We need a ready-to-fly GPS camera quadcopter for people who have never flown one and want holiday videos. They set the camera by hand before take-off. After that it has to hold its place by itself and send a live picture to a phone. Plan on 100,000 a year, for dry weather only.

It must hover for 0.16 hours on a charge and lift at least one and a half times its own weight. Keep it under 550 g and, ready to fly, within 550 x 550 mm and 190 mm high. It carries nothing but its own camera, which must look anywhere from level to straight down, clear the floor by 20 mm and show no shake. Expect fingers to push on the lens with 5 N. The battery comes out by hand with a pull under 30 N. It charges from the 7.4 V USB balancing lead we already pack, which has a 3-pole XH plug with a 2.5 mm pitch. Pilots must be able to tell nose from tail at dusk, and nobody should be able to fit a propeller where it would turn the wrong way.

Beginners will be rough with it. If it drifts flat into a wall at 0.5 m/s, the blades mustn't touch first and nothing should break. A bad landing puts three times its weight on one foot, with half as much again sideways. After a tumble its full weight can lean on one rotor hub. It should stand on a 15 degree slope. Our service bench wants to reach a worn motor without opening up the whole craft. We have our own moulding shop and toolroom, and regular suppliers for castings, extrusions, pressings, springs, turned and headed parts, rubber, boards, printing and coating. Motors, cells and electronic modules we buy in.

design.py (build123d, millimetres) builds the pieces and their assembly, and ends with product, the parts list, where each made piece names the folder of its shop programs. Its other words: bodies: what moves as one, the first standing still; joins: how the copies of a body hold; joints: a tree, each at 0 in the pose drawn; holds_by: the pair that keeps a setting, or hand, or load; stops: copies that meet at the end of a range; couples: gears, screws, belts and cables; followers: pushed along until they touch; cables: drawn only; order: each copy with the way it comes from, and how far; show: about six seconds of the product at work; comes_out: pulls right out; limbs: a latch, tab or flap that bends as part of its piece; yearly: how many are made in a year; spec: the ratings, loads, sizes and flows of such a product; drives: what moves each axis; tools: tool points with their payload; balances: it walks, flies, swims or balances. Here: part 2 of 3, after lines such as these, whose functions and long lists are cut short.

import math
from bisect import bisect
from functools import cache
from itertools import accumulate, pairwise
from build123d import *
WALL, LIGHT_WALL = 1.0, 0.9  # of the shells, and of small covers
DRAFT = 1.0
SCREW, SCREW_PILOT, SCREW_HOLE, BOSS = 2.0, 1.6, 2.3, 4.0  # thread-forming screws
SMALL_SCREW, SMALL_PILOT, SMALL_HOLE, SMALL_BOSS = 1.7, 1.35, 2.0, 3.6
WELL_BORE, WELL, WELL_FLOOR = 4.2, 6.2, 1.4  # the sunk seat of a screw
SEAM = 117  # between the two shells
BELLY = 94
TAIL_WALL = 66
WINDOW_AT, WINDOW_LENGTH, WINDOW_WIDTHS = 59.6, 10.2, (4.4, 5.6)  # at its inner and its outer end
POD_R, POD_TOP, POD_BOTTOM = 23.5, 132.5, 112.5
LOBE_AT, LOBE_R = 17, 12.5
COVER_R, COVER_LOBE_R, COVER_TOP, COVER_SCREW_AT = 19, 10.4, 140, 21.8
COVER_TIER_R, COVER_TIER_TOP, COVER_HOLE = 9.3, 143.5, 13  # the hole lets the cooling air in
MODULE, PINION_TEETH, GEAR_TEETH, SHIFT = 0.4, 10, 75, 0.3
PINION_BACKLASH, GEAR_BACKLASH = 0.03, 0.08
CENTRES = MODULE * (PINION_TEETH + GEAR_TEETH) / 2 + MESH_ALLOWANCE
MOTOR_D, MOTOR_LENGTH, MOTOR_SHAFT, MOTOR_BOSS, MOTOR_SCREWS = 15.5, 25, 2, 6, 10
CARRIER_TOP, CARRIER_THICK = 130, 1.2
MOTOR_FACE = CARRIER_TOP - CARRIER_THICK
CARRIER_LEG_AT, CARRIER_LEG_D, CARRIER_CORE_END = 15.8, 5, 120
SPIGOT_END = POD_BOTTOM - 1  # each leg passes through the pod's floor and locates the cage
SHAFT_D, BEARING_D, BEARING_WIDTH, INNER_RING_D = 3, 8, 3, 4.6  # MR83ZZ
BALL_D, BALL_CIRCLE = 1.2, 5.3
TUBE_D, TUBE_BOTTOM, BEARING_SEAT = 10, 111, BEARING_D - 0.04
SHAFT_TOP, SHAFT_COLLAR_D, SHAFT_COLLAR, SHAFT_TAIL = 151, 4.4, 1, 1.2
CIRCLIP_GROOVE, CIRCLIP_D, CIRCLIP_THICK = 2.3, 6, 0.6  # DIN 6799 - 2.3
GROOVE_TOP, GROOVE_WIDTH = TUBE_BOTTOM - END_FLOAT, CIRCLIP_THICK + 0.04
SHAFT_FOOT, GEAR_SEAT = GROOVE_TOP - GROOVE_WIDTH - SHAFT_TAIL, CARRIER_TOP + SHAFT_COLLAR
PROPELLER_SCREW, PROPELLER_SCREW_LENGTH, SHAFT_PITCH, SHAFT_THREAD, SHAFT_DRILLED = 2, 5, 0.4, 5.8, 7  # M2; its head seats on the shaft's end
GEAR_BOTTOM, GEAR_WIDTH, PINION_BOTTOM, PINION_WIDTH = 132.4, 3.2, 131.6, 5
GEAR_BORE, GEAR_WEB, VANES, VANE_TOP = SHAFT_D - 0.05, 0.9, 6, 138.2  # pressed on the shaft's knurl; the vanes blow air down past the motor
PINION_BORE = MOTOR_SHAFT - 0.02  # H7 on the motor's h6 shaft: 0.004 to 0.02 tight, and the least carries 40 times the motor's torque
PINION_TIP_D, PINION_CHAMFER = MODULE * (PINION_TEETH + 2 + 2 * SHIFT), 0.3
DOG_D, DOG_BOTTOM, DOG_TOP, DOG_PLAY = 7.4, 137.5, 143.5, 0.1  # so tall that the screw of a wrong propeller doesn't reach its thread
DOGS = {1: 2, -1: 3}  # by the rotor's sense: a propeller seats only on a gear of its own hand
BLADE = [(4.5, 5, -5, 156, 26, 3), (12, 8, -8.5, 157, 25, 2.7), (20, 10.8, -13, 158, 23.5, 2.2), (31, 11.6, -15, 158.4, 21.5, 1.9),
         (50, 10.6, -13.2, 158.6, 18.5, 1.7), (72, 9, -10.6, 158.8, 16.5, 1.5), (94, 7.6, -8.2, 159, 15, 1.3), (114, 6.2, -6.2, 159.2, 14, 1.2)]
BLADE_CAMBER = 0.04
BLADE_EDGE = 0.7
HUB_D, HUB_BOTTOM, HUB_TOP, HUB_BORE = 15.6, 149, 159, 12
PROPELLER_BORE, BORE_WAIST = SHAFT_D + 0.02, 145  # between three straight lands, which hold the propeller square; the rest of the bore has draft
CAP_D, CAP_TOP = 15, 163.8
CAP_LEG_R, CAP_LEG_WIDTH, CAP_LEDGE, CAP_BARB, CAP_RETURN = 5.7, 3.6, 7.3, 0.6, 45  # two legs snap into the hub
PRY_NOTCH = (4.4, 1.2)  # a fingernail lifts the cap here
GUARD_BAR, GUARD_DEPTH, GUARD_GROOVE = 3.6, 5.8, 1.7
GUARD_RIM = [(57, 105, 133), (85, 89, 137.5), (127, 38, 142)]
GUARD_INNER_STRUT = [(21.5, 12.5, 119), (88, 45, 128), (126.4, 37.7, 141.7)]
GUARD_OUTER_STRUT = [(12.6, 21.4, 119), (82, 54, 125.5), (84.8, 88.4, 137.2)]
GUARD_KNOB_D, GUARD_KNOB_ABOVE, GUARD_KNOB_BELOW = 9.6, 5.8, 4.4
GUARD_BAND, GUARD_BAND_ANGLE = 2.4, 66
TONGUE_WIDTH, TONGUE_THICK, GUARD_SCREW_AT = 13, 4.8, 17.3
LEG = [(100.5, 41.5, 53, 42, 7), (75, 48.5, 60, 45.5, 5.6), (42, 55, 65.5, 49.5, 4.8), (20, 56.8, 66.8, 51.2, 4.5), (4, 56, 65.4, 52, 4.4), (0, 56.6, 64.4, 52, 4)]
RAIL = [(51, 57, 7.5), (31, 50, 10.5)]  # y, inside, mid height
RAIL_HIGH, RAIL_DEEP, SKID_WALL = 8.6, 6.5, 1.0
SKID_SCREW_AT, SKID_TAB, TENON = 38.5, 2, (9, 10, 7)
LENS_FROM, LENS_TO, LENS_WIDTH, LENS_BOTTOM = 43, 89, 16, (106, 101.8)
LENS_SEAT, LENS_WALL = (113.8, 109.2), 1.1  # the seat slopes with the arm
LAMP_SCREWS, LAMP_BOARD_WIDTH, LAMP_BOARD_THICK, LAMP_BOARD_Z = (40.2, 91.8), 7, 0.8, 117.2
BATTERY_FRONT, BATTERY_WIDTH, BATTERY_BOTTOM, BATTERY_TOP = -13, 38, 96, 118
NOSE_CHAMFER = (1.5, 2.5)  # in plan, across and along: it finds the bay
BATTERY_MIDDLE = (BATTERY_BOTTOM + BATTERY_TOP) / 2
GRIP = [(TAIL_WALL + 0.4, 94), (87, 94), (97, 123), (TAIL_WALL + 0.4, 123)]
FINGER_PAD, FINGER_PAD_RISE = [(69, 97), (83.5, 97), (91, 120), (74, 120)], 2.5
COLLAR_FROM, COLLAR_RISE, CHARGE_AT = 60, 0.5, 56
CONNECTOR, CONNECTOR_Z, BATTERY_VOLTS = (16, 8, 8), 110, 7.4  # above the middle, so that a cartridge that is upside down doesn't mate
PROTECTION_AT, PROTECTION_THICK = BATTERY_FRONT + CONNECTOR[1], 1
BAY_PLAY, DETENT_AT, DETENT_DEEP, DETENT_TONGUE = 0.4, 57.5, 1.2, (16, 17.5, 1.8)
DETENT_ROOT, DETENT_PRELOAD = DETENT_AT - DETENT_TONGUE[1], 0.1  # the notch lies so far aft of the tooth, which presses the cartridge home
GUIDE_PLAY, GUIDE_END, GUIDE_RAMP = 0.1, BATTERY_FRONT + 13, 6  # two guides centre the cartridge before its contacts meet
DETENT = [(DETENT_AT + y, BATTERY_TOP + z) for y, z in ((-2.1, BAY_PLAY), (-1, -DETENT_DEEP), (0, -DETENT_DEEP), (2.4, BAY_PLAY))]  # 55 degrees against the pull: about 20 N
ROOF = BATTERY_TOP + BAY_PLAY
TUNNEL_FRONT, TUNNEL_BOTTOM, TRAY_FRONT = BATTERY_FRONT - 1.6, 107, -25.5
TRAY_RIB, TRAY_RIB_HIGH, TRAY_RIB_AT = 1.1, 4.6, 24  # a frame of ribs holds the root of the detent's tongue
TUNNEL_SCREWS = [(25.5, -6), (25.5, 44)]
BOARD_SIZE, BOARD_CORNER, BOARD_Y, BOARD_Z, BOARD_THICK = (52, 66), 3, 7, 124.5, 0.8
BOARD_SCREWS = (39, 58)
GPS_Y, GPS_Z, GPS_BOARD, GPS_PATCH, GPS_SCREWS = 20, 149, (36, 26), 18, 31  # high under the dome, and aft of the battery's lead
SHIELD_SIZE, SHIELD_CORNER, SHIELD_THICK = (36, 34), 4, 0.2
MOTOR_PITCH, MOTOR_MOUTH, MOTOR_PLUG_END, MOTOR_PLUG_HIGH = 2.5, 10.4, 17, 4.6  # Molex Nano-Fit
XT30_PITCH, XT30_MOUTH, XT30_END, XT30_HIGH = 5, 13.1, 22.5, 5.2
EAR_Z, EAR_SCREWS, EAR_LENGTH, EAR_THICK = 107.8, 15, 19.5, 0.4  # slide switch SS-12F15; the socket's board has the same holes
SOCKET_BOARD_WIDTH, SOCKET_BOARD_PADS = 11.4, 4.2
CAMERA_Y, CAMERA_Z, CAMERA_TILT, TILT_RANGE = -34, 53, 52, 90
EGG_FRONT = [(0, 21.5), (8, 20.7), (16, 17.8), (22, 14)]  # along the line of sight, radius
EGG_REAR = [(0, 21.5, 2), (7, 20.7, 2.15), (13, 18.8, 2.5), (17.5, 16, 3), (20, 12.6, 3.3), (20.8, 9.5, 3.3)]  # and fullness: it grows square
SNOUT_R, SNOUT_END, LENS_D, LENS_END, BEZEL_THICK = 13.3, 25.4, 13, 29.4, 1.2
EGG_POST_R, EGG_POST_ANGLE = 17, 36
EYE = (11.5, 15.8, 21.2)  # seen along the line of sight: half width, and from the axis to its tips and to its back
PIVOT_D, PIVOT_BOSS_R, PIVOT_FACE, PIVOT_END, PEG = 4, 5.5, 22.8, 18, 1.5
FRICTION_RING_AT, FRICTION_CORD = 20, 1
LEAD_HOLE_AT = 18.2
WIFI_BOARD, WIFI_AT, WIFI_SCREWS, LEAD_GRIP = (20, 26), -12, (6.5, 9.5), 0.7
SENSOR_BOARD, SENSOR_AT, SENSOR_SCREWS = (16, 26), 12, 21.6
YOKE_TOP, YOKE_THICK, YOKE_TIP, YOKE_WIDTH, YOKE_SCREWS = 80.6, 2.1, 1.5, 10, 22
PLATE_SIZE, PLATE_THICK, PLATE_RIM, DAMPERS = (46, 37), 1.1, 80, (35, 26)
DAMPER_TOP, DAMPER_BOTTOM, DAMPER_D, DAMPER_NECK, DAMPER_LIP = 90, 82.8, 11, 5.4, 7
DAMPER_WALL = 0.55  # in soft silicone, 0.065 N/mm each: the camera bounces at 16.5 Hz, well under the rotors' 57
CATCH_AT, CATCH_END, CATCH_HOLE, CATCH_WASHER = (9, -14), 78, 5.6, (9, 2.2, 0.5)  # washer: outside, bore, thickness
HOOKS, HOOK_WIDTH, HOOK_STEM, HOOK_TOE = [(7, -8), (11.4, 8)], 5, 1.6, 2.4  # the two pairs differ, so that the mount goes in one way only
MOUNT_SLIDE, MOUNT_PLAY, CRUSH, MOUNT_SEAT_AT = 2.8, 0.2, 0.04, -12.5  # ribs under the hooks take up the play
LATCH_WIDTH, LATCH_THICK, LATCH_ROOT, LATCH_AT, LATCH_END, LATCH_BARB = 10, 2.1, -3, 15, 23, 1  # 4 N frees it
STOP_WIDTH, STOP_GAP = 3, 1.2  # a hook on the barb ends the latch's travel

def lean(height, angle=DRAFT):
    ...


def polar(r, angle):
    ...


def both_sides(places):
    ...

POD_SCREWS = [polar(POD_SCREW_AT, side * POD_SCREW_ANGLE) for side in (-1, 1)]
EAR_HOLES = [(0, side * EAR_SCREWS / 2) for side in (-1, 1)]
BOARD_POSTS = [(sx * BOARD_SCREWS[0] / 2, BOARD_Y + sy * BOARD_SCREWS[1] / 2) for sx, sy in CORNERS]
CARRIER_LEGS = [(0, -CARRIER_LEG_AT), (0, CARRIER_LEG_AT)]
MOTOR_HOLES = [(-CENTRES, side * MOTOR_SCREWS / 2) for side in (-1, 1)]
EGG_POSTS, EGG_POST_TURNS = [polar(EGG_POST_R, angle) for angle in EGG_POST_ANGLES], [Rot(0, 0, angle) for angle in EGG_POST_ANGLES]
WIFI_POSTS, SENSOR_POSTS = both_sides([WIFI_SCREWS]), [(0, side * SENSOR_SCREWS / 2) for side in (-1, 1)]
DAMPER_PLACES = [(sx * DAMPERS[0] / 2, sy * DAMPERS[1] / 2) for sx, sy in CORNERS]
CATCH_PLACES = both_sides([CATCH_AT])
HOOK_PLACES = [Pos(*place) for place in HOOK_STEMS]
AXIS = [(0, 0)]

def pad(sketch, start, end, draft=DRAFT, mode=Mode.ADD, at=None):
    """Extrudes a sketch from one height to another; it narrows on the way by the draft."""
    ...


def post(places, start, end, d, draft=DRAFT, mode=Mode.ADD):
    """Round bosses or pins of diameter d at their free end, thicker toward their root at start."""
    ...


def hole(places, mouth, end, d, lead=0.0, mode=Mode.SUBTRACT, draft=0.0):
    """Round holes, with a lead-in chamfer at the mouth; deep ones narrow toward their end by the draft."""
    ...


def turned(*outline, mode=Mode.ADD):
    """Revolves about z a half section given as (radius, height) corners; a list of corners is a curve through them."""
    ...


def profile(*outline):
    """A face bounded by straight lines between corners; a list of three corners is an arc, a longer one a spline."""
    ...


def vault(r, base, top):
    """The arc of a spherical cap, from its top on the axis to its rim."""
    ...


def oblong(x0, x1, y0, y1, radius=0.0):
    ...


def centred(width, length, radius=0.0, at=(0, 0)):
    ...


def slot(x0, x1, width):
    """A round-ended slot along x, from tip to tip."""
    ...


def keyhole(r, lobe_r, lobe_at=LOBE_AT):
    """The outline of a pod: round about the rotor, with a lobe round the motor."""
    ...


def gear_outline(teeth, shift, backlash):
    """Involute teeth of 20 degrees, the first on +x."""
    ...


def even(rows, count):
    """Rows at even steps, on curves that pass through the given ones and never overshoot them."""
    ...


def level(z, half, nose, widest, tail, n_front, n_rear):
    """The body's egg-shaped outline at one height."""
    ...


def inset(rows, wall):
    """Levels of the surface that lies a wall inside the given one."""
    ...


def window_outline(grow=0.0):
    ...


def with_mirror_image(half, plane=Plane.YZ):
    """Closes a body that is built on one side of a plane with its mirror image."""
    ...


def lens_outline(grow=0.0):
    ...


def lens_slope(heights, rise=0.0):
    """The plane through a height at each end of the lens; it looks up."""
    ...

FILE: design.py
@cache
def make_carrier():
    motor, floor = [(-CENTRES, 0)], POD_BOTTOM + WALL
    with BuildSketch(mode=Mode.PRIVATE) as skirt:  # stiffens the motor's seat, and leaves the can free
        add(slot(-LOBE_AT - COVER_LOBE_R, COVER_LOBE_R, 2 * COVER_LOBE_R))
        add(slot(-LOBE_AT - COVER_LOBE_R + 1, COVER_LOBE_R, 2 * COVER_LOBE_R - 2), mode=Mode.SUBTRACT)
        split(bisect_by=Plane.YZ, keep=Keep.BOTTOM)
    window = profile([polar(4.6, -20), (4.6, 0), polar(4.6, 20)], [polar(9.2, 32), (9.2, 0), polar(9.2, -32)])
    with BuildPart() as carrier:
        pad(keyhole(COVER_R, COVER_LOBE_R), CARRIER_TOP, MOTOR_FACE, 0)
        post(AXIS, MOTOR_FACE, TUBE_BOTTOM, TUBE_D, 0.6)
        pad(skirt.sketch, MOTOR_FACE, MOTOR_FACE - 3, 0)
        post(CARRIER_LEGS, MOTOR_FACE, floor, CARRIER_LEG_D, 0.6)
        post(CARRIER_LEGS, floor, SPIGOT_END, BOSS - 0.15, 2)
        pad(oblong(-0.55, 0.55, 4.4, CARRIER_LEG_AT - 2), MOTOR_FACE, MOTOR_FACE - 6, 0.6, at=[Rot(0, 0, 0), Rot(0, 0, 180)])
        post([(-COVER_SCREW_AT, 0)], CARRIER_TOP, COVER_TOP - 3, SMALL_BOSS)
        hole(motor, MOTOR_FACE, CARRIER_TOP, MOTOR_BOSS + 0.05, 0.3)
        hole(motor, CARRIER_TOP, CARRIER_TOP - 0.2, MOTOR_BOSS + 0.4)
        hole(MOTOR_HOLES, CARRIER_TOP, MOTOR_FACE, 1.8)
        post(CARRIER_LEGS, CARRIER_TOP, CARRIER_CORE_END, CARRIER_LEG_D - 1.9, 0.6, Mode.SUBTRACT)
        hole(CARRIER_LEGS, SPIGOT_END, CARRIER_CORE_END - 1, SCREW_PILOT, 0.3)
        hole([(-COVER_SCREW_AT, 0)], COVER_TOP - 3, COVER_TOP - 8, SMALL_PILOT, 0.3)
        post(AXIS, TUBE_BOTTOM, CARRIER_TOP, BEARING_D - 0.9, 0.6, Mode.SUBTRACT)
        hole(AXIS, CARRIER_TOP, CARRIER_TOP - BEARING_WIDTH, BEARING_SEAT, 0.3)
        hole(AXIS, TUBE_BOTTOM, TUBE_BOTTOM + BEARING_WIDTH, BEARING_SEAT, 0.3)
        hole([polar(11.2, angle) for angle in (-54, 0, 54)], CARRIER_TOP, MOTOR_FACE, 8.4)  # cooling air
        hole(POD_SCREWS, CARRIER_TOP, MOTOR_FACE, BOSS + 0.9)  # lets the upper shell's bosses pass
        pad(window, CARRIER_TOP, MOTOR_FACE, 0, Mode.SUBTRACT, [Pos(-CENTRES, 0) * Rot(0, 0, angle) for angle in range(45, 360, 90)])
    return carrier.part


def dogs(sense, root, tip, between=False):
    """One side of the dog clutch between gear and propeller: the first dog lies on +y, or those of the other side between them."""
    pitch, r = 360 / DOGS[sense], DOG_D / 2
    half = pitch / 4 - math.degrees(DOG_PLAY / r)
    dog = profile((DOG_PLAY / math.sin(math.radians(pitch / 4)), 0), [polar(r, -half), (r, 0), polar(r, half)])
    pad(dog, root, tip, at=[Rot(0, 0, 90 + pitch * (k + between / 2)) for k in range(DOGS[sense])])


def main_gear(sense):
    rim, web = MODULE * GEAR_TEETH / 2 - 1.7, GEAR_BOTTOM + GEAR_WEB
    with BuildPart(mode=Mode.PRIVATE) as gear:
        post(AXIS, GEAR_BOTTOM, web, 2 * rim + 1, 0)
        turned((0, GEAR_SEAT), (DOG_D / 2 - 0.6, GEAR_SEAT), (DOG_D / 2 + 0.1, GEAR_BOTTOM), (DOG_D / 2, DOG_BOTTOM), (0, DOG_BOTTOM))
        dogs(sense, DOG_BOTTOM, DOG_TOP, between=True)
        pad(oblong(COVER_HOLE / 2 - 1, rim - 0.5, -0.45, 0.45), web, VANE_TOP, 0.6, at=[Rot(0, 0, 360 * k / VANES) for k in range(VANES)])
        hole(AXIS, GEAR_SEAT, DOG_TOP, GEAR_BORE, 0.3)
        with BuildSketch(Plane.XY.offset(GEAR_BOTTOM)):
            add(gear_outline(GEAR_TEETH, -SHIFT, GEAR_BACKLASH))
            Circle(rim, mode=Mode.SUBTRACT)
        extrude(amount=GEAR_WIDTH)
    return gear.part


@cache
def make_main_gear():
    with BuildPart() as gear:
        add(main_gear(1))
    return gear.part


@cache
def make_main_gear_clockwise():
    with BuildPart() as gear:
        add(main_gear(-1))
    return gear.part


@cache
def make_pinion():
    tip, bore = PINION_TIP_D / 2, PINION_BORE / 2
    with BuildPart() as pinion:
        pad(gear_outline(PINION_TEETH, SHIFT, PINION_BACKLASH), 0, PINION_WIDTH, 0)
        turned((bore, 0), (tip + 1, 0), (tip + 1, PINION_WIDTH - 1 - PINION_CHAMFER), (tip - PINION_CHAMFER, PINION_WIDTH), (bore, PINION_WIDTH), mode=Mode.INTERSECT)
        hole(AXIS, 0, 1, PINION_BORE, PINION_CHAMFER)
    return pinion.part


@cache
def make_shaft():
    r, collar, groove = SHAFT_D / 2, SHAFT_COLLAR_D / 2, CIRCLIP_GROOVE / 2
    with BuildPart() as shaft:
        turned((0, SHAFT_FOOT), (r - 0.3, SHAFT_FOOT), (r, SHAFT_FOOT + 0.3), (r, GROOVE_TOP - GROOVE_WIDTH), (groove, GROOVE_TOP - GROOVE_WIDTH), (groove, GROOVE_TOP),
               (r, GROOVE_TOP), (r, CARRIER_TOP), (collar, CARRIER_TOP), (collar, GEAR_SEAT), (r, GEAR_SEAT), (r, SHAFT_TOP - 0.15), (r - 0.15, SHAFT_TOP), (0, SHAFT_TOP))
        hole(AXIS, SHAFT_TOP, SHAFT_TOP - SHAFT_THREAD, PROPELLER_SCREW)
        hole(AXIS, SHAFT_TOP, SHAFT_TOP - SHAFT_DRILLED, PROPELLER_SCREW - SHAFT_PITCH)
    return shaft.part


def camber_line(row, share):
    """Where the middle of a blade's section lies, at a share of its chord from the leading edge."""
    _, leading, trailing, height, pitch, _ = row
    chord = leading - trailing
    return leading - chord * share, height - lean(chord, pitch) * share + 4 * BLADE_CAMBER * chord * share * (1 - share)


BLADE_ROWS = even(BLADE, 14)
CHORD_SHARES = [0, 0.08, 0.2, 0.4, 0.6, 0.8, 1]


def aerofoil(row):
    swell = lambda share: BLADE_EDGE + (row[5] - BLADE_EDGE) * share ** 0.6 * (1 - share) / 0.347
    top, bottom = ([(row[0], y, z + side * swell(share) / 2) for share in CHORD_SHARES for y, z in [camber_line(row, share)]] for side in (1, -1))
    return Wire([Edge.make_spline(top, parameters=CHORD_SHARES), Edge.make_line(top[-1], bottom[-1]),
                 Edge.make_spline(bottom, parameters=CHORD_SHARES), Edge.make_line(bottom[0], top[0])])


def cap_pockets():
    """The room for the cap's barbs; it opens under the hub, so that the mould needs no slide."""
    with BuildPart(mode=Mode.PRIVATE) as pockets:
        post(AXIS, HUB_BOTTOM - 1, HUB_TOP - CAP_LEDGE, 2 * (CAP_LEG_R + CAP_BARB + 0.2), 0)
        post(AXIS, HUB_BOTTOM - 1, HUB_TOP, 2 * (CAP_LEG_R - 1.6), 0, Mode.SUBTRACT)
        pad(centred(CAP_LEG_WIDTH + 0.5, HUB_D), HUB_BOTTOM - 1, HUB_TOP, 0, Mode.INTERSECT)
    return pockets.part


def propeller(sense, blade):
    r, middle = HUB_D / 2, (HUB_BOTTOM + HUB_TOP) / 2
    turned((0, DOG_TOP), (DOG_D / 2, DOG_TOP), (DOG_D / 2 + lean(HUB_BOTTOM - DOG_TOP), HUB_BOTTOM), (r - 0.7, HUB_BOTTOM), (r - 0.1, HUB_BOTTOM + 0.6),
           (r, middle), (r - 0.1, HUB_TOP), (0, HUB_TOP))
    add([blade, Rot(0, 0, 180) * blade])
    dogs(sense, DOG_TOP, DOG_BOTTOM + 0.3)
    hole(AXIS, HUB_TOP, SHAFT_TOP, HUB_BORE, 0.3, draft=DRAFT)  # for the screw and the cap's legs
    add(cap_pockets(), mode=Mode.SUBTRACT)
    pad(centred(PRY_NOTCH[0], HUB_D + 1), HUB_TOP, HUB_TOP - PRY_NOTCH[1], mode=Mode.SUBTRACT)
    with BuildPart(mode=Mode.PRIVATE) as bore:
        for end in (DOG_BOTTOM, SHAFT_TOP):
            post(AXIS, end, BORE_WAIST, PROPELLER_BORE + 0.05, 0.6)
        pad(oblong(-0.25, 0.25, PROPELLER_BORE / 2, SHAFT_D), DOG_BOTTOM, SHAFT_TOP, 0, Mode.SUBTRACT, [Rot(0, 0, angle) for angle in (0, 120, 240)])
        hole(AXIS, DOG_BOTTOM + 0.3, DOG_BOTTOM + 0.8, PROPELLER_BORE - 0.2, 0.45, Mode.ADD)
    add(bore.part, mode=Mode.SUBTRACT)


@cache
def make_propeller():
    """Turns anticlockwise, seen from above."""
    blade = Solid.make_loft([aerofoil(row) for row in BLADE_ROWS])
    with BuildPart() as piece:
        propeller(1, blade)
    return piece.part


@cache
def make_propeller_clockwise():
    blade = Solid.make_loft([aerofoil(row) for row in BLADE_ROWS]).mirror(Plane.XZ)
    with BuildPart() as piece:
        propeller(-1, blade)
    return piece.part


@cache
def make_cap():
    r, high, tip = CAP_D / 2, CAP_TOP - HUB_TOP, -CAP_LEDGE - 2.2
    slope, undercut = math.tan(math.radians(CAP_RETURN)), CAP_LEG_R + CAP_BARB - HUB_BORE / 2 + lean(CAP_LEDGE)
    ramp, crest = CAP_BARB / slope, -CAP_LEDGE - undercut / slope  # the ramp bears on the hub's ledge; about 7 N pulls it over
    with BuildPart() as legs:
        turned((CAP_LEG_R - 1.1, 2.5), (CAP_LEG_R + 1, 0.6), (CAP_LEG_R + 1, 0), (CAP_LEG_R, 0), (CAP_LEG_R, crest + ramp), (CAP_LEG_R + CAP_BARB, crest),
               (CAP_LEG_R + CAP_BARB, crest - 0.3), (CAP_LEG_R, tip), (CAP_LEG_R - 0.95, tip))
        pad(centred(CAP_LEG_WIDTH, CAP_D), tip, high, 0, Mode.INTERSECT)
    with BuildPart() as cap:
        turned(vault(r, 0.5, high), (r, 0), vault(r - 1.2, 0, high - 1.1)[::-1])
        add(legs.part)
    return cap.part


# The guards

GUARD_RIM_PATH = [(x, -y, z) for x, y, z in GUARD_RIM] + GUARD_RIM[::-1]
GUARD_BARS = [(GUARD_RIM_PATH, [0.6] * 5)] + [([(x, side * y, z) for x, y, z in strut], sags) for side in (-1, 1)
                                              for strut, sags in ((GUARD_INNER_STRUT, [3, 0.3]), (GUARD_OUTER_STRUT, [2, 0.8]))]  # each with the sag of its spans


def bars(section):
    """Lofts a section, given as corners (across, up), along every span of the guard; the spans are mitred."""
    solids = []
    for path, sags in GUARD_BARS:
        points = [Vector(*point) for point in path]
        sides = [Vector(a.Y - b.Y, b.X - a.X).normalized() for a, b in pairwise(points)]
        mitres = [(a + b) / (1 + a.dot(b)) for a, b in pairwise([sides[0], *sides, sides[-1]])]
        for k, sag in enumerate(sags):
            stations = [(points[k], mitres[k]), ((points[k] + points[k + 1]) / 2 - Vector(0, 0, sag), (mitres[k] + mitres[k + 1]) / 2), (points[k + 1], mitres[k + 1])]
            solids.append(Solid.make_loft([Wire.make_polygon([point + across * u + Vector(0, 0, z) for u, z in section]) for point, across in stations]))
    return solids


@cache
def make_guard():
    half, low, groove = GUARD_BAR / 2, GUARD_DEPTH / 2, GUARD_GROOVE / 2
    bore, z = POD_R + 0.15, GUARD_INNER_STRUT[0][2]
    crest = half - lean(GUARD_DEPTH, 2)
    knob_r, knobs = GUARD_KNOB_D / 2, [Pos(*GUARD_RIM_PATH[end]) for end in (0, -1)]
    with BuildPart() as knob:
        turned([(0, GUARD_KNOB_ABOVE), (0.55 * knob_r, 4.7), (0.92 * knob_r, 1.2), (knob_r, -low + 0.4)], (0.8 * knob_r, -GUARD_KNOB_BELOW), (0, -GUARD_KNOB_BELOW))
    with BuildPart() as knob_room:
        turned(vault(2.7, 2, GUARD_KNOB_ABOVE - 1.3), (2.9, -GUARD_KNOB_BELOW - 0.5), (0, -GUARD_KNOB_BELOW - 0.5))
    with BuildPart() as grooves:
        add(bars([(-groove - 0.25, -low - 4), (groove + 0.25, -low - 4), (groove - 0.15, low - 1), (-groove + 0.15, low - 1)]))
        post(AXIS, z + 10, z - 10, 2 * (bore + GUARD_BAND + 2), mode=Mode.SUBTRACT)
        add([place * Solid.make_cone(knob_r + 0.7, knob_r + 1.2, 20, Plane.XY.offset(-10)) for place in knobs], mode=Mode.SUBTRACT)
        post([(x, y) for x, y, _ in GUARD_RIM_PATH[1:-1]], GUARD_RIM[-1][2] + 10, z, 5, mode=Mode.SUBTRACT)  # solid where the struts meet the rim
    with BuildPart() as guard:
        add(bars([(-half, -low), (half, -low), (crest, low - 0.6), (crest - 0.6, low), (0.6 - crest, low), (-crest, low - 0.6)]))
        post(AXIS, z + 10, z - 10, 2 * (bore + 0.5), 0, Mode.SUBTRACT)
        band = profile((bore, z - 3.2), (bore + GUARD_BAND, z - 3.2), (bore + GUARD_BAND - 0.2, z + 3.2), (bore + lean(6.4), z + 3.2))
        revolve(Rot(0, 0, -GUARD_BAND_ANGLE) * Plane.XZ.location * band, Axis.Z, 2 * GUARD_BAND_ANGLE)
        add([place * knob.part for place in knobs])
        add(grooves.part, mode=Mode.SUBTRACT)
        add([place * knob_room.part for place in knobs], mode=Mode.SUBTRACT)
        pad(oblong(bore, bore + 9, -2.2, 2.2, 1.5), z - 3.2, z - 2, 0, at=[Pos(0, -7), Pos(0, 7)])  # finger tabs
        pad(oblong(GUARD_SCREW_AT - 4, bore + 1.2, -TONGUE_WIDTH / 2, TONGUE_WIDTH / 2, 1), SEAM, SEAM + TONGUE_THICK)  # tongue
        pad(oblong(GUARD_SCREW_AT - 2.6, bore - 0.6, -1.3, 1.3, 0.6), SEAM + TONGUE_THICK, SEAM + 1.5, mode=Mode.SUBTRACT, at=[Pos(0, -3.7), Pos(0, 3.7)])
        hole([(GUARD_SCREW_AT, 0)], SEAM, SEAM + TONGUE_THICK, SCREW_PILOT, 0.3)
    return guard.part


# Lamps

def lens_cup(wall=0.0):
    with BuildPart(mode=Mode.PRIVATE) as cup:
        pad(lens_outline(-wall), LAMP_BOARD_Z + bool(wall), min(LENS_BOTTOM) - 2)
        split(bisect_by=lens_slope(LENS_BOTTOM, wall))
        fillet(cup.faces().sort_by(Axis.Z)[0].edges(), 4.6 - wall)
    return cup.part


@cache
def make_arm_lens():
    with BuildPart() as flange:
        pad(slot(-LENS_TO - 0.8, -LENS_FROM + 0.8, LENS_WIDTH + 2.2), min(LENS_SEAT) - 1, LAMP_BOARD_Z, 0)
        split(bisect_by=lens_slope(LENS_SEAT))
        split(bisect_by=lens_slope(LENS_SEAT, LENS_WALL), keep=Keep.BOTTOM)
    with BuildPart() as lens:
        add(lens_cup())
        split(bisect_by=lens_slope(LENS_SEAT, LENS_WALL), keep=Keep.BOTTOM)
        add(flange.part)
        add(lens_cup(LENS_WALL), mode=Mode.SUBTRACT)
        for along, way, z in zip((LENS_FROM, LENS_TO), (1, -1), LENS_SEAT):  # the lamp board clamps these two horns
            pad(oblong(-along + way * 0.7, -along - way * 0.7, -2, 2), z + 0.6, LAMP_BOARD_Z, 0.6)
    return lens.part


@cache
def make_arm_window():
    with BuildPart() as window:
        pad(window_outline(0.6), -0.9, 0, 0)  # flange
        pad(window_outline(-0.05), 0, WALL + 0.1, 0)
    return window.part


LAMP_BOARD_MIDDLE = sum(LAMP_SCREWS) / 2
LAMP_BOARD_LENGTH = LAMP_SCREWS[1] - LAMP_SCREWS[0] + 5.6
LAMP_BOARD_HOLES = [(LAMP_BOARD_MIDDLE - along, 0) for along in LAMP_SCREWS]
LIGHT_HOLE, LIGHT_HOLE_AT = 3, LAMP_BOARD_MIDDLE - WINDOW_AT
LAMP_PAD_AT, LAMP_PAD_PITCH = -17, 3.6


@cache
def make_lamp_board():
    with BuildPart() as board:
        pad(slot(-LAMP_BOARD_LENGTH / 2, LAMP_BOARD_LENGTH / 2, LAMP_BOARD_WIDTH), 0, LAMP_BOARD_THICK, 0)
        hole(LAMP_BOARD_HOLES, 0, LAMP_BOARD_THICK, SMALL_HOLE)
        hole([(LIGHT_HOLE_AT, 0)], 0, LAMP_BOARD_THICK, LIGHT_HOLE)  # lights the window above
    return board.part


# The skids

LEG_ROWS = even(LEG, 10)
RAIL_ROWS = [(-y, x, z) for y, x, z in RAIL] + RAIL[::-1]


def channel(back, front, half, radius):
    """A bar's section, square at the back and rounded at the front, as edges in (x, across)."""
    narrow, cut = half - lean(front - back, 1.5), radius * (1 - math.sqrt(0.5))
    return profile((back, -half), [(front - radius, -narrow), (front - cut, cut - narrow), (front, radius - narrow)],
                   [(front, narrow - radius), (front - cut, narrow - cut), (front - radius, narrow)], (back, half)).outer_wire()


def leg(wall=0.0):
    return Solid.make_loft([Pos(0, y, z) * channel(inside - wall, outside - wall * 1.05, half - wall, 2.6 - wall) for z, inside, outside, y, half in LEG_ROWS])


def rail(wall=0.0):
    return Solid.make_loft([Pos(0, y, z) * Rot(90, 0, 0) * channel(inside - wall, inside + RAIL_DEEP - wall, RAIL_HIGH / 2 - wall, 2 - wall) for y, inside, z in RAIL_ROWS], ruled=True)


def web(inside, outside, thick):
    """A rib's section across a channel: it thins toward the open side."""
    return profile((inside, -thick / 2), (outside, -thick / 2 - lean(outside - inside, 0.6)), (outside, thick / 2 + lean(outside - inside, 0.6)), (inside, thick / 2))


@cache
def make_skid():
    top, inside, _, y, _ = LEG[0]
    along_x = Plane.YZ.location
    with BuildPart() as leg_room:
        add(leg(SKID_WALL))
        ribs = [(row, 0.9) for row in LEG_ROWS[2:-2]] + [(LEG[0], 2 * SKID_TAB), (LEG[-1], 3)]
        add([Solid.extrude(Plane.XZ * Pos(0, z) * web(back - 3, front + 2, thick), (0, 70, 0)) for (z, back, front, _, _), thick in ribs], mode=Mode.SUBTRACT)
    with BuildPart() as rail_room:
        add(rail(SKID_WALL))
        ribs = [(side * place, thick) for place, thick in ((7, 0.9), (21, 0.9), (34, 0.9), (40, 0.9), (50, 9)) for side in (-1, 1)]
        add([Solid.extrude(Pos(0, place) * web(RAIL[1][1] - 2, RAIL[0][1] + 9, thick), (0, 0, 20)) for place, thick in ribs], mode=Mode.SUBTRACT)
    with BuildPart() as post_of_leg:
        add(leg())
        split(bisect_by=Plane((inside, 0, top), z_dir=(-lean(1, 0.6), 0, -1)))
        split(bisect_by=Plane((LEG[-1][1], 0, 0), z_dir=(-lean(1, 0.6), 0, 1)))
        with BuildPart():
            pad(oblong(y - TENON[1] / 2, y + TENON[1] / 2, top - 1, top + TENON[2], 0.6), inside, inside + TENON[0], at=[along_x])  # tenon
            pad(oblong(y - TENON[1] / 2 + 1.5, y + TENON[1] / 2 - 1.5, top + 0.3, top + TENON[2] - 1.2), inside, inside + TENON[0] - 1.5, mode=Mode.SUBTRACT, at=[along_x])
            pad(oblong(y - 5.5, y + 5.5, top - SKID_TAB, top), inside + 0.5, SKID_SCREW_AT - 3.2, 0.6, at=[along_x])  # screw tab
            hole([(SKID_SCREW_AT, y)], top + 0.1, top - SKID_TAB - 0.3, SCREW_HOLE)
    with BuildPart() as skid:
        add(rail())
        add(rail_room.part, mode=Mode.SUBTRACT)
        split(bisect_by=Plane.XZ, keep=Keep.BOTTOM)
        add(post_of_leg.part)
        add(leg_room.part, mode=Mode.SUBTRACT)
        add(with_mirror_image(skid.part, Plane.XZ), mode=Mode.REPLACE)
    return skid.part


# The battery and its tunnel

def battery_outline(wall=0.0):
    with BuildSketch(mode=Mode.PRIVATE) as sketch:
        add(profile((BATTERY_FRONT, BATTERY_BOTTOM), (GRIP[0][0], BATTERY_BOTTOM), *GRIP, (GRIP[0][0], BATTERY_TOP), (BATTERY_FRONT, BATTERY_TOP)))
        if wall:
            offset(amount=-wall, kind=Kind.INTERSECTION)
        fillet(sketch.vertices().sort_by(Axis.X)[-2:], 4 - wall)
        fillet(sketch.vertices().sort_by(Axis.X)[:2], 2 - wall)
    return sketch.sketch


def finger_pad(wall=0.0):
    with BuildSketch(mode=Mode.PRIVATE) as sketch:
        add(profile(*FINGER_PAD))
        fillet(sketch.vertices(), 3)
        if wall:
            offset(amount=-wall)
    return sketch.sketch

def battery_body(wall=0.0):
    """The +x half of the cartridge's body, with its chamfered nose; with a wall, the room inside."""
    half, (across, along) = BATTERY_WIDTH / 2, NOSE_CHAMFER
    with BuildPart(mode=Mode.PRIVATE) as body:
        pad(battery_outline(wall), 0, half - wall, 0.6, at=[Plane.YZ.location])
        split(bisect_by=Plane((half - across, BATTERY_FRONT, 0), z_dir=(-along, across, 0)).offset(wall))
    return body.part


def battery_half(tongue):
    """The +x half of the case. One half has a tongue all round, which is welded into the other's rebate; the other has the pocket of the charging socket."""
    half, along_x, step = BATTERY_WIDTH / 2, [Plane.YZ.location], 0.6
    with BuildPart(mode=Mode.PRIVATE) as case:
        add(battery_body())
        pad(finger_pad(), half, half + FINGER_PAD_RISE, 15, at=along_x)
        pad(oblong(COLLAR_FROM, GRIP[0][0], BATTERY_BOTTOM + 0.3, BATTERY_TOP - 0.3), half, half + COLLAR_RISE, 0, at=along_x)
        add(battery_body(WALL), mode=Mode.SUBTRACT)
        pad(finger_pad(0.8), half - WALL, half + FINGER_PAD_RISE - WALL, 15, Mode.SUBTRACT, along_x)
        if tongue:
            pad(battery_outline(WALL / 2) - battery_outline(WALL), 0, -step, 0, at=along_x)
        else:
            length, width, high = socket_size(3, 2.5)
            pad(battery_outline(WALL / 2), 0, step, 0, Mode.SUBTRACT, along_x)
            pad(centred(width + 2.3, length + 2.3, 1.1, (CHARGE_AT, BATTERY_MIDDLE)), half - 0.5, half - high - WALL, 0.6, at=along_x)
            pad(centred(width + 0.3, length + 0.3, at=(CHARGE_AT, BATTERY_MIDDLE)), half, half - high, 0.6, Mode.SUBTRACT, along_x)
            pad(centred(2.4, length - 2.4, at=(CHARGE_AT, BATTERY_MIDDLE)), half - high, half - high - 2, 0, Mode.SUBTRACT, along_x)
        for y in (PROTECTION_AT - 0.65, PROTECTION_AT + PROTECTION_THICK + 0.65):  # groove for the protection board
            pad(centred(1.1, 10, at=(y, BATTERY_MIDDLE)), half - 0.5, half - 4, 0, at=along_x)
        pad(centred(7, 2, at=(DETENT_AT + 0.3, BATTERY_TOP - 1.4)), half - 0.5, 0 if tongue else step, 0.6, at=along_x)  # backs the detent's notch, clear of the cells
        pad(profile(*[(y + aft, z) for (y, z), aft in zip(DETENT, (DETENT_PRELOAD, DETENT_PRELOAD, 0.5, 0.5))]), -1, 3, 0, Mode.SUBTRACT, along_x)
        pad(centred(4, CONNECTOR[2] - 2.2, at=(BATTERY_FRONT, CONNECTOR_Z)), -1, CONNECTOR[0] / 2 - 1.4, 0.6, Mode.SUBTRACT, along_x)
    return case.part


@cache
def make_battery_case_left():
    with BuildPart() as case:
        add(battery_half(tongue=True))
    return case.part


@cache
def make_battery_case_right():
    with BuildPart() as case:
        add(battery_half(tongue=False).mirror(Plane.YZ))
    return case.part


@cache
def make_tunnel():
    bay, end, top, mouth = BATTERY_WIDTH / 2 + BAY_PLAY, TAIL_WALL - WALL - 0.6, ROOF + WALL, COLLAR_FROM - 1
    spread, half, root = lean(ROOF - TUNNEL_BOTTOM, 0.6), DETENT_TONGUE[0] / 2, DETENT_ROOT
    guide, post_x = BATTERY_WIDTH / 2 + GUIDE_PLAY + spread, BOARD_SCREWS[0] / 2
    wall = [(guide, TUNNEL_FRONT - spread + 0.1), (guide, GUIDE_END), (bay + spread, GUIDE_END + GUIDE_RAMP), (bay + spread, mouth - 2.5), (bay + spread + 0.5, mouth + 0.5)]
    with BuildSketch() as tray:
        add(oblong(-bay - 2.4, bay + 2.4, TRAY_FRONT, end, 2))
        for _, y in TUNNEL_SCREWS:
            add(Pos(0, y) * slot(-TUNNEL_SCREWS[0][0] - 3.4, TUNNEL_SCREWS[0][0] + 3.4, 6.8))
    with BuildSketch() as ribs:
        add([oblong(-post_x - 1, post_x + 1, y - TRAY_RIB, y) for y in (root, TRAY_RIB_AT)])
        add([centred(TRAY_RIB, root - TRAY_RIB_AT, at=(x, (root + TRAY_RIB_AT - TRAY_RIB) / 2)) for x in (TRAY_RIB / 2 - half, half - TRAY_RIB / 2)])
    with BuildPart() as tunnel:
        pad(oblong(-bay - WALL - spread, bay + WALL + spread, TUNNEL_FRONT - WALL - spread, mouth), ROOF, TUNNEL_BOTTOM, 0.6)
        pad(profile(*wall, *[(-x, y) for x, y in wall[::-1]]), TUNNEL_BOTTOM, ROOF, 0.6, Mode.SUBTRACT)
        pad(tray.sketch, ROOF, top, 0)
        pad(oblong(-half, half, root - 6, DETENT_AT + 3.2), top, ROOF + DETENT_TONGUE[2], 0)
        pad(ribs.sketch, top, top + TRAY_RIB_HIGH, 0.6)
        post(BOARD_POSTS, top, BOARD_Z, BOSS)
        extrude(Plane.YZ * profile(*DETENT), 2.5, both=True)
        with BuildSketch(mode=Mode.PRIVATE) as slit:  # frees the springy tongue of the detent
            add(oblong(-half - 1.2, half + 1.2, root, DETENT_AT + 4.4))
            add(oblong(-half, half, root, DETENT_AT + 3.2), mode=Mode.SUBTRACT)
        pad(slit.sketch, ROOF - 0.1, top, 0, Mode.SUBTRACT)
        pad(centred(CONNECTOR[0] - 1.6, 5, at=(0, TUNNEL_FRONT)), TUNNEL_BOTTOM, CONNECTOR_Z + CONNECTOR[2] / 2, 0.6, Mode.SUBTRACT)  # takes the plug
        windows = [oblong(-16.5, 16.5, BATTERY_FRONT + 2, TRAY_RIB_AT - 3, 3), oblong(-15, 15, TRAY_FRONT + 2.5, TUNNEL_FRONT - 2.5, 2)]
        pad(Sketch(windows), ROOF - 0.1, top, 0, Mode.SUBTRACT)
        hole(BOARD_POSTS, BOARD_Z, top - 0.4, SCREW_PILOT, 0.3)
        hole(both_sides(TUNNEL_SCREWS), top, ROOF, SCREW_HOLE)
    return tunnel.part


@cache
def make_flight_board():
    with BuildPart() as board:
        pad(centred(*BOARD_SIZE, BOARD_CORNER), 0, BOARD_THICK, 0)
        hole([(x, y - BOARD_Y) for x, y in BOARD_POSTS], 0, BOARD_THICK, 2.2)
    return board.part


@cache
def make_socket_board():
    with BuildPart() as board:
        pad(centred(SOCKET_BOARD_WIDTH, EAR_LENGTH, 1), 0, LAMP_BOARD_THICK, 0)
        hole(EAR_HOLES, 0, LAMP_BOARD_THICK, SMALL_HOLE)
    return board.part


@cache
def make_gps_shield():  # keeps the flight board's radio noise from the antenna; the module's mounting pads ground it
    with BuildPart() as shield:
        pad(centred(*SHIELD_SIZE, SHIELD_CORNER), 0, SHIELD_THICK, 0)
        hole(both_sides([(GPS_SCREWS / 2, 0)]), 0, SHIELD_THICK, SCREW_HOLE)
    return shield.part


# The camera and its mount

def mount_plate(face, rim):
    """A tray with its floor at face and its rim's edge at rim, holed for the dampers."""
    way = math.copysign(1, rim - face)
    pad(centred(*PLATE_SIZE, 5.5), rim, face)
    pad(centred(PLATE_SIZE[0] - 2.4, PLATE_SIZE[1] - 2.4, 4.3), rim, face + way * PLATE_THICK, mode=Mode.SUBTRACT)
    hole(DAMPER_PLACES, face, face + way * PLATE_THICK, DAMPER_NECK)


def under_hooks(mode):
    """The room under each hook's toe, which the mould reaches through the plate."""
    pad(oblong(-HOOK_WIDTH / 2 - 0.5, HOOK_WIDTH / 2 + 0.5, -HOOK_TOE - 0.6, 0), DAMPER_TOP - 1, BELLY + WALL + MOUNT_PLAY, 0.6, mode, HOOK_PLACES)
    pad(oblong(-STOP_WIDTH / 2 - 0.3, STOP_WIDTH / 2 + 0.3, -HOOK_TOE - 0.4, 0), DAMPER_TOP - 1, BELLY + WALL + STOP_GAP, 0.6, mode, [Pos(0, LATCH_AT - HOOK_STEM)])


@cache
def make_upper_plate():
    floor, half, inside, barb = DAMPER_TOP + PLATE_THICK, LATCH_WIDTH / 2, BELLY + WALL, LATCH_AT - HOOK_STEM
    crush_rib = profile((0.2 - HOOK_TOE, inside + MOUNT_PLAY + 0.1), (-1.2, inside - CRUSH), (0.2, inside - CRUSH), (0.2, inside + MOUNT_PLAY + 0.1))
    with BuildPart() as plate:
        mount_plate(DAMPER_TOP, BELLY)
        post(CATCH_PLACES, DAMPER_TOP + 0.5, CATCH_END, SMALL_BOSS)
        hole(CATCH_PLACES, CATCH_END, CATCH_END + 5.2, SMALL_PILOT, 0.3)
        pad(oblong(-HOOK_WIDTH / 2, HOOK_WIDTH / 2, -HOOK_TOE, HOOK_STEM), floor, inside + MOUNT_PLAY + 1.4, 0.6, at=HOOK_PLACES)
        ribs = oblong(0.6 - PLATE_SIZE[0] / 2, PLATE_SIZE[0] / 2 - 0.6, LATCH_ROOT - 1.3, LATCH_ROOT) + oblong(-half - 2.1, half + 2.1, LATCH_ROOT, PLATE_SIZE[1] / 2 - 0.6)
        ribs += centred(25, 1, at=(0, MOUNT_SEAT_AT)) + oblong(-0.5, 0.5, MOUNT_SEAT_AT, LATCH_ROOT)
        pad(ribs, floor, BELLY, 0)  # hold the latch's root, and seat the plate on the flat of the belly ahead of the hooks
        pad(oblong(-half - 1, half + 1, LATCH_ROOT, LATCH_END), BELLY, DAMPER_TOP, DRAFT, Mode.SUBTRACT)
        pad(oblong(-half, half, LATCH_ROOT - 1, LATCH_END, 1), DAMPER_TOP, DAMPER_TOP + LATCH_THICK, 0)  # the latch; a finger pulls its end down
        pad(oblong(0.5 - half, half - 0.5, barb, LATCH_AT), floor, BELLY + LATCH_BARB, 0.6)
        pad(oblong(-STOP_WIDTH / 2, STOP_WIDTH / 2, barb - HOOK_TOE, LATCH_AT - 0.2), floor, inside + STOP_GAP + 1.3, 0.6)
        under_hooks(Mode.SUBTRACT)
        add([place * rib for place in HOOK_PLACES for rib in extrude(Plane.YZ * crush_rib, 0.5, both=True, mode=Mode.PRIVATE).solids()])
    return plate.part


@cache
def make_lower_plate():
    screws = both_sides([(YOKE_SCREWS / 2, 0)])
    with BuildPart() as plate:
        mount_plate(DAMPER_BOTTOM, PLATE_RIM)
        hole(CATCH_PLACES, DAMPER_BOTTOM, DAMPER_BOTTOM - PLATE_THICK, CATCH_HOLE)  # lets the upper plate's posts pass
        post(screws, DAMPER_BOTTOM - 0.5, YOKE_TOP, SMALL_BOSS)
        post(screws, DAMPER_BOTTOM - 0.5, DAMPER_BOTTOM + 2.8, SMALL_BOSS)
        hole(screws, YOKE_TOP, YOKE_TOP + 4.5, SMALL_PILOT, 0.3)
    return plate.part


def damper_bulb(wall=0.0):
    """The arc of the bulb from neck to neck, or of the surface a wall inside it."""
    high, neck, r = (DAMPER_TOP - DAMPER_BOTTOM) / 2, DAMPER_NECK / 2, DAMPER_D / 2
    radius = (high ** 2 + (r - neck) ** 2) / (2 * (r - neck))
    end = math.sqrt((radius - wall) ** 2 - (neck - wall - r + radius) ** 2)
    return [(neck - wall, -end), (r - wall, 0), (neck - wall, end)]


@cache
def make_damper():
    neck, lip, seat = DAMPER_NECK / 2, DAMPER_LIP / 2, (DAMPER_TOP - DAMPER_BOTTOM) / 2 + PLATE_THICK
    end, bore = seat + 1.4, neck - DAMPER_WALL
    with BuildPart() as damper:
        turned((bore, -end), (neck, -end), (lip, -seat - 0.6), (lip, -seat), (neck, -seat), damper_bulb(),
               (neck, seat), (lip, seat), (lip, seat + 0.6), (neck, end), (bore, end), damper_bulb(DAMPER_WALL)[::-1])
    return damper.part


@cache
def make_yoke():
    inside, under, tip = PIVOT_FACE + 0.2, YOKE_TOP - YOKE_THICK, CAMERA_Z - 5.5
    outside, along_y = inside + YOKE_TIP, [Plane.XZ.location]
    below = lambda *points: [(x, YOKE_TOP - drop) for x, drop in points]
    half = [below((15.5, 0), (19.4, 1.3), (21.7, 4.5)), [*below((21.7, 4.5), (23.9, 13.5)), (outside, CAMERA_Z + 5.6)], (outside, tip), (inside, tip),
            [(inside, CAMERA_Z + 5.6), *below((22.1, 13.7), (19.8, 5.2))], below((19.8, 5.2), (18.2, 2.9), (15.5, YOKE_THICK))]
    other = [[(-x, z) for x, z in item[::-1]] if isinstance(item, list) else (-item[0], item[1]) for item in half[::-1]]
    with BuildPart() as yoke:
        for side in (-1, 1):
            pad(profile(*half, *other), 0, side * YOKE_WIDTH / 2, 0.8, at=along_y)
            extrude(Plane.YZ * profile((side * 0.8, tip - 0.1), (side * (YOKE_WIDTH / 2 + 0.2), CAMERA_Z), (side * YOKE_WIDTH, tip - 0.1)), 30, both=True, mode=Mode.SUBTRACT)
        for side in (-1, 1):  # pivots and the pegs that end the tilt
            add(Solid.make_cylinder(PIVOT_D / 2, inside + 0.5 - PIVOT_END, Plane((side * PIVOT_END, 0, CAMERA_Z), z_dir=(side, 0, 0))))
            pad(oblong(side * (EGG_FRONT[0][1] + 0.3), side * (inside + 0.5), 0, PEG), CAMERA_Z, CAMERA_Z + PIVOT_BOSS_R - 0.3, 0)
        hole(both_sides([(YOKE_SCREWS / 2, 0)]), YOKE_TOP, under, SMALL_HOLE)
    return yoke.part


def egg_curve(wall=0.0):
    """Corners (radius, along) of the egg's front half, or of the surface a wall inside it."""
    points = [Vector(r, a) for a, r in EGG_FRONT]
    curve = Edge.make_spline(points)
    inward = [Vector(-1, 0)] + [Vector(-t.Y, t.X) for t in (curve.tangent_at(point) for point in points[1:])]
    return [(moved.X, moved.Y) for moved in (point + normal * wall for point, normal in zip(points, inward))]


def egg_back(wall=0.0):
    return Solid.make_loft([level(*row) for row in inset(even([(-a, r, -r, 0, r, n, n) for a, r, n in EGG_REAR], 10), wall)])


def egg_oval(way):
    """One half of the raised oval on top of the egg."""
    r = EGG_FRONT[0][1]
    with BuildPart(mode=Mode.PRIVATE) as oval:
        turned((r - 2, 0), [(r + 0.5, 0), (r + 0.35, way * 3), (r - 0.1, way * 6)], (r - 2, way * 6))
        with BuildSketch(Plane.XZ.offset(-15)):
            Ellipse(6.5, 5)
        extrude(amount=-10, mode=Mode.INTERSECT)
    return oval.part


def egg_seats(way):
    """Takes the pivots' seats from a camera shell's room."""
    pad(oblong(PIVOT_END + 0.4, 24, -4.2, 4.2), way * 14, 0, mode=Mode.SUBTRACT, at=[Rot(0, 0, 0), Rot(0, 0, 180)])


def egg_pivots(way):
    """The half bosses outside, their bores, and the grooves of the friction rings."""
    groove, across = 1.3 * FRICTION_CORD, lambda x: Plane((x, 0, 0), z_dir=(1, 0, 0))
    start = EGG_FRONT[0][1] - WALL - 0.1
    boss = Solid.make_cylinder(PIVOT_BOSS_R, PIVOT_FACE + 1 - start, Plane((start, 0, 0), x_dir=(0, way, 0), z_dir=(1, 0, 0)), 180)
    boss = boss.split(Plane((PIVOT_FACE, 0, 0), z_dir=(-1, 0, -way * lean(1))))
    add([boss, Rot(0, 0, 180) * boss])
    add(Solid.make_cylinder(PIVOT_D / 2 + 0.1, 2 * PIVOT_FACE + 2, across(-PIVOT_FACE - 1)), mode=Mode.SUBTRACT)
    add([Solid.make_cylinder(PIVOT_D / 2 + 0.82 * FRICTION_CORD, groove, across(side * FRICTION_RING_AT - groove / 2)) for side in (-1, 1)], mode=Mode.SUBTRACT)


@cache
def make_camera_front():
    outer, inner = egg_curve(), egg_curve(WALL)
    with BuildPart() as room:
        turned((0, 0), inner, (SNOUT_R - WALL, inner[-1][1] + 0.6), (SNOUT_R - WALL - 0.1, SNOUT_END - WALL), (0, SNOUT_END - WALL))
        post(AXIS, SNOUT_END, SNOUT_END - 3, LENS_D + 2.4, mode=Mode.SUBTRACT)  # holds the lens barrel
        post(EGG_POSTS, SNOUT_END, 0, 5.6, 0.6, Mode.SUBTRACT)
        post(SENSOR_POSTS, SNOUT_END, SENSOR_AT + 1, SMALL_BOSS, mode=Mode.SUBTRACT)
        pad(oblong(-1.1, 1.1, SENSOR_SCREWS / 2, 24), SNOUT_END, SENSOR_AT + 2, mode=Mode.SUBTRACT, at=[Rot(0, 0, 0), Rot(0, 0, 180)])
        pad(oblong(EGG_POST_R, 24, -1.5, 1.5), 18, 0, mode=Mode.SUBTRACT, at=EGG_POST_TURNS)
        egg_seats(1)
    with BuildPart() as eye:  # the pointed oval on the underside
        turned((0, 0), egg_curve(-0.3), (0, outer[-1][1] + 0.3))
        pad(profile([(-EYE[0], -EYE[1]), (0, -EYE[2]), (EYE[0], -EYE[1])]), 0, SNOUT_END, 0, Mode.INTERSECT)
    with BuildPart() as shell:
        turned((0, 0), outer, (SNOUT_R + 0.1, outer[-1][1] + 0.3), (SNOUT_R, SNOUT_END - 0.4), (SNOUT_R - 0.4, SNOUT_END), (0, SNOUT_END))
        add([egg_oval(1), eye.part])
        add(room.part, mode=Mode.SUBTRACT)
        egg_pivots(1)
        hole(AXIS, SNOUT_END - 3, SNOUT_END, LENS_D + 0.1, 0.3)
        hole(SENSOR_POSTS, SENSOR_AT + 1, SENSOR_AT + 7, SMALL_PILOT, 0.3, draft=0.6)
        post(EGG_POSTS, SNOUT_END, 1 + WELL_FLOOR, 3.6, 0.6, Mode.SUBTRACT)
        hole(EGG_POSTS, 0, 1, SMALL_BOSS + 0.2)
        hole(EGG_POSTS, 0, 4, SMALL_HOLE)
    return shell.part


@cache
def make_camera_rear():
    boss = SMALL_BOSS + 0.1 + 2 * lean(22, 0.6)
    with BuildPart() as room:
        add(egg_back(WALL))
        pad(slot(EGG_POST_R - boss / 2, 26, boss), -22, 0, 0.6, Mode.SUBTRACT, EGG_POST_TURNS)  # screw bosses
        post(WIFI_POSTS, -24, WIFI_AT, SMALL_BOSS, mode=Mode.SUBTRACT)
        pad(centred(2 * WIFI_SCREWS[0], 1.3, at=(0, WIFI_SCREWS[1])), -24, WIFI_AT - LEAD_GRIP, 0.6, Mode.SUBTRACT)  # the board clamps the lead on this rib
        pad(centred(6, 1.3, at=(0, -WIFI_SCREWS[1])), -24, WIFI_AT, 0.6, Mode.SUBTRACT)
        egg_seats(-1)
    with BuildPart() as shell:
        add(egg_back())
        add(egg_oval(-1))
        add(room.part, mode=Mode.SUBTRACT)
        post(EGG_POSTS, 0, 1, SMALL_BOSS, 0.6)
        egg_pivots(-1)
        for side in (-1, 1):  # the quarter that the yoke's peg sweeps
            pad(oblong(side * (EGG_FRONT[0][1] + 0.05), side * 24, -PEG, 7), -7, 0, 0, Mode.SUBTRACT)
        pad(centred(4.2, 2.8, at=(0, LEAD_HOLE_AT)), -18, -2, 0.6, Mode.SUBTRACT)
        pad(centred(1.6, 9, 0.7), -22, -19, 0, Mode.SUBTRACT, [Pos(x, 0) for x in (-3.2, 0, 3.2)])  # vents
        hole(EGG_POSTS, 1, -4.5, SMALL_PILOT, 0.3, draft=0.6)
        hole(WIFI_POSTS, WIFI_AT, WIFI_AT - 4.8, SMALL_PILOT, 0.3, draft=0.6)
    return shell.part


@cache
def make_bezel():
    with BuildPart() as bezel:
        turned((LENS_D / 2 + 0.05, 0), (SNOUT_R - 0.5, 0), (SNOUT_R - 0.6, BEZEL_THICK - 0.2), (LENS_D / 2 + 1, BEZEL_THICK + 0.2), (LENS_D / 2 + 0.05, BEZEL_THICK + 0.2))
    return bezel.part


# Bought parts

def cross_head_screw(d, length, head_d, head_high, point, tip_d):
    with BuildPart(mode=Mode.PRIVATE) as screw:
        turned((0, -length), (tip_d / 2, -length), (d / 2, point - length), (d / 2, 0), (head_d / 2, 0),
               [(head_d / 2, 0.5 * head_high), (0.44 * head_d, 0.82 * head_high), (0.33 * head_d, head_high)], (0, head_high))
        pad(centred(0.55 * head_d, 0.22 * d), head_high, 0.4 * head_high, 0, Mode.SUBTRACT, [Rot(0, 0, 0), Rot(0, 0, 90)])
    return screw.part


@cache
def make_tapping_screw(d, length):
    return cross_head_screw(d, length, 1.9 * d, 0.83 * d, 0.8 * d, 0.2 * d)


@cache
def make_motor_screw():  # ISO 7045 M1.6 x 3
    return cross_head_screw(1.6, 3, 3.2, 1.3, 0.19, 1.2)


@cache
def make_propeller_screw():  # ISO 7045 M2 x 5
    return cross_head_screw(PROPELLER_SCREW, PROPELLER_SCREW_LENGTH, 4, 1.6, 0.24, 1.5)


@cache
def make_circlip():  # DIN 6799 - 2.3
    with BuildPart() as circlip:
        post(AXIS, 0, CIRCLIP_THICK, CIRCLIP_D, 0)
        hole(AXIS, 0, CIRCLIP_THICK, CIRCLIP_GROOVE)
        pad(oblong(0, CIRCLIP_D, -0.97, 0.97), 0, CIRCLIP_THICK, 0, Mode.SUBTRACT)
    return circlip.part


@cache
def make_inner_ring():
    with BuildPart() as ring:
        post(AXIS, 0, BEARING_WIDTH, INNER_RING_D, 0)
        hole(AXIS, 0, BEARING_WIDTH, SHAFT_D)
        with Locations((0, 0, BEARING_WIDTH / 2)):
            Torus(BALL_CIRCLE / 2, BALL_D / 2 + 0.04, mode=Mode.SUBTRACT)  # raceway
    return ring.part


@cache
def make_outer_ring():
    r, shield, bore = BEARING_D / 2, BEARING_D / 2 - 0.7, INNER_RING_D / 2 + 0.05
    with BuildPart() as ring:
        turned((bore, 0.3), (shield, 0.3), (shield, 0), (r, 0), (r, BEARING_WIDTH), (shield, BEARING_WIDTH), (shield, BEARING_WIDTH - 0.3), (bore, BEARING_WIDTH - 0.3))
        with Locations((0, 0, BEARING_WIDTH / 2)):
            Torus(BALL_CIRCLE / 2, BALL_D / 2)  # the row of balls
    return ring.part


MOTOR_TABS, MOTOR_TAB_AT, MOTOR_TAB_HIGH = 2.5, 4.5, 2.8  # plus on the marked tab, at -y, turns the shaft clockwise as seen from its end


@cache
def make_motor_can():
    """Can, magnets and brush cap; the origin is on the mounting face."""
    r, bore = MOTOR_D / 2, MOTOR_SHAFT / 2 + 0.03
    with BuildPart() as can:
        turned((bore, 1.2), (MOTOR_BOSS / 2, 1.2), (MOTOR_BOSS / 2, 0), (r - 0.4, 0), (r, -0.4), (r, -MOTOR_LENGTH), (2.5, -MOTOR_LENGTH), (2.5, -MOTOR_LENGTH - 1),
               (bore, -MOTOR_LENGTH - 1), (bore, 2 - MOTOR_LENGTH), (r - 0.6, 2 - MOTOR_LENGTH), (r - 0.6, -18), (r - 2.4, -18), (r - 2.4, -3), (bore, -3))
        pad(centred(2, 0.6), -MOTOR_LENGTH, -MOTOR_LENGTH - MOTOR_TAB_HIGH, 0, at=[Pos(-MOTOR_TAB_AT, side * MOTOR_TABS / 2) for side in (-1, 1)])
        hole([(0, y) for _, y in MOTOR_HOLES], 0, -2.4, 1.6)
    return can.part


@cache
def make_motor_armature():
    r, top, core = MOTOR_SHAFT / 2, PINION_BOTTOM + PINION_WIDTH - MOTOR_FACE, MOTOR_D / 2 - 2.7
    with BuildPart() as armature:
        turned((0, top), (r - 0.2, top), (r, top - 0.2), (r, -3.1), (2, -3.1), (2, -4), (core, -4), (core, -17.5), (2.2, -17.5), (2.2, 2.1 - MOTOR_LENGTH),
               (r, 2.1 - MOTOR_LENGTH), (r, -MOTOR_LENGTH - 0.8), (0, -MOTOR_LENGTH - 0.8))
    return armature.part


def socket_size(poles, pitch):
    """Length, width and height of a JST XH (2.5) or PH (2) header."""
    return ((poles - 1) * pitch + 4.9, 5.75, 7) if pitch > 2 else ((poles - 1) * pitch + 3.9, 4.5, 6)


PLUG_RISE, PLUG_GRIP = 2, 0.04


@cache
def make_socket(poles, pitch):
    length, width, high = socket_size(poles, pitch)
    with BuildPart() as socket:
        pad(centred(length, width), 0, high, 0)
        pad(centred(length - 1.2, width - 1.2), high, 1.5, 0, Mode.SUBTRACT)
        pad(centred(1.2, 2, at=(0, -width / 2)), high, 2.5, 0, Mode.SUBTRACT)  # keyway
    return socket.part


@cache
def make_plug(poles, pitch):
    length, width, high = socket_size(poles, pitch)
    with BuildPart() as plug:
        pad(centred(length - 1.2 + PLUG_GRIP, width - 1.2), 1.5, high, 0)
        pad(centred(length, width - 0.6), high, high + PLUG_RISE, 0)
        pad(centred(1, 1, at=(0, 0.5 - width / 2)), high, 3, 0)  # key
    return plug.part


@cache
def make_motor_socket():  # Molex Nano-Fit 105313
    with BuildPart() as socket:
        pad(oblong(1.9, MOTOR_MOUTH, -2.95, 2.95), 0, MOTOR_PLUG_HIGH, 0)
        pad(oblong(3.4, MOTOR_MOUTH, -2.3, 2.3), 0.65, MOTOR_PLUG_HIGH - 0.65, 0, Mode.SUBTRACT)
        pad(oblong(3.4, MOTOR_MOUTH, -0.3, 0.3), 0.6, 1.6, 0)  # key
        pad(oblong(-0.3, 2, -0.3, 0.3), 0, 2.6, 0, at=[Pos(0, side * MOTOR_PITCH / 2) for side in (-1, 1)])
    return socket.part


@cache
def make_motor_plug():  # Molex Nano-Fit 105307
    with BuildPart() as plug:
        pad(oblong(3.6, MOTOR_MOUTH, -2.3 - PLUG_GRIP / 2, 2.3 + PLUG_GRIP / 2), 0.7, MOTOR_PLUG_HIGH - 0.7, 0)
        pad(oblong(3.6, MOTOR_MOUTH, -0.4, 0.4), 0.6, 1.7, 0, Mode.SUBTRACT)  # keyway
        pad(oblong(MOTOR_MOUTH, MOTOR_PLUG_END, -2.95, 2.95), 0, MOTOR_PLUG_HIGH, 0)
        pad(oblong(MOTOR_MOUTH + 1, MOTOR_MOUTH + 2.5, -1.8, 1.8), MOTOR_PLUG_HIGH, MOTOR_PLUG_HIGH + 1, 0)
        pad(oblong(MOTOR_MOUTH - 4, MOTOR_PLUG_END - 1, -1.8, 1.8), MOTOR_PLUG_HIGH + 1, MOTOR_PLUG_HIGH + 1.9, 0)  # latch
    return plug.part


def xt30_section(grow=0.0):
    """Round at one end and square at the other, so that the poles can't be swapped."""
    half, r = 4.2 + grow, 1.8 + grow
    return Pos(0, XT30_HIGH / 2) * profile((-half, -r), [(half - r, -r), (half, 0), (half - r, r)], (-half, r))


@cache
def make_inlet_socket():  # Amass XT30PW-M
    with BuildPart() as socket:
        pad(oblong(4.1, XT30_MOUTH, -4.95, 4.95), 0, XT30_HIGH, 0)
        pad(xt30_section(), XT30_MOUTH, 7, 0, Mode.SUBTRACT, [Plane.YZ.location])
        pad(oblong(-0.8, 4.2, -0.8, 0.8), 0, 3.4, 0, at=[Pos(0, side * XT30_PITCH / 2) for side in (-1, 1)])
    return socket.part


@cache
def make_inlet_plug():  # Amass XT30U-F
    with BuildPart() as plug:
        pad(xt30_section(PLUG_GRIP / 2), XT30_MOUTH, 7.2, 0, at=[Plane.YZ.location])
        pad(oblong(XT30_MOUTH, XT30_END - 3, -5.1, 5.1), 0, XT30_HIGH, 0)
        add([Solid.make_cylinder(1.4, 3, Plane((XT30_END - 3, side * XT30_PITCH / 2, XT30_HIGH / 2), z_dir=(1, 0, 0))) for side in (-1, 1)])
    return plug.part
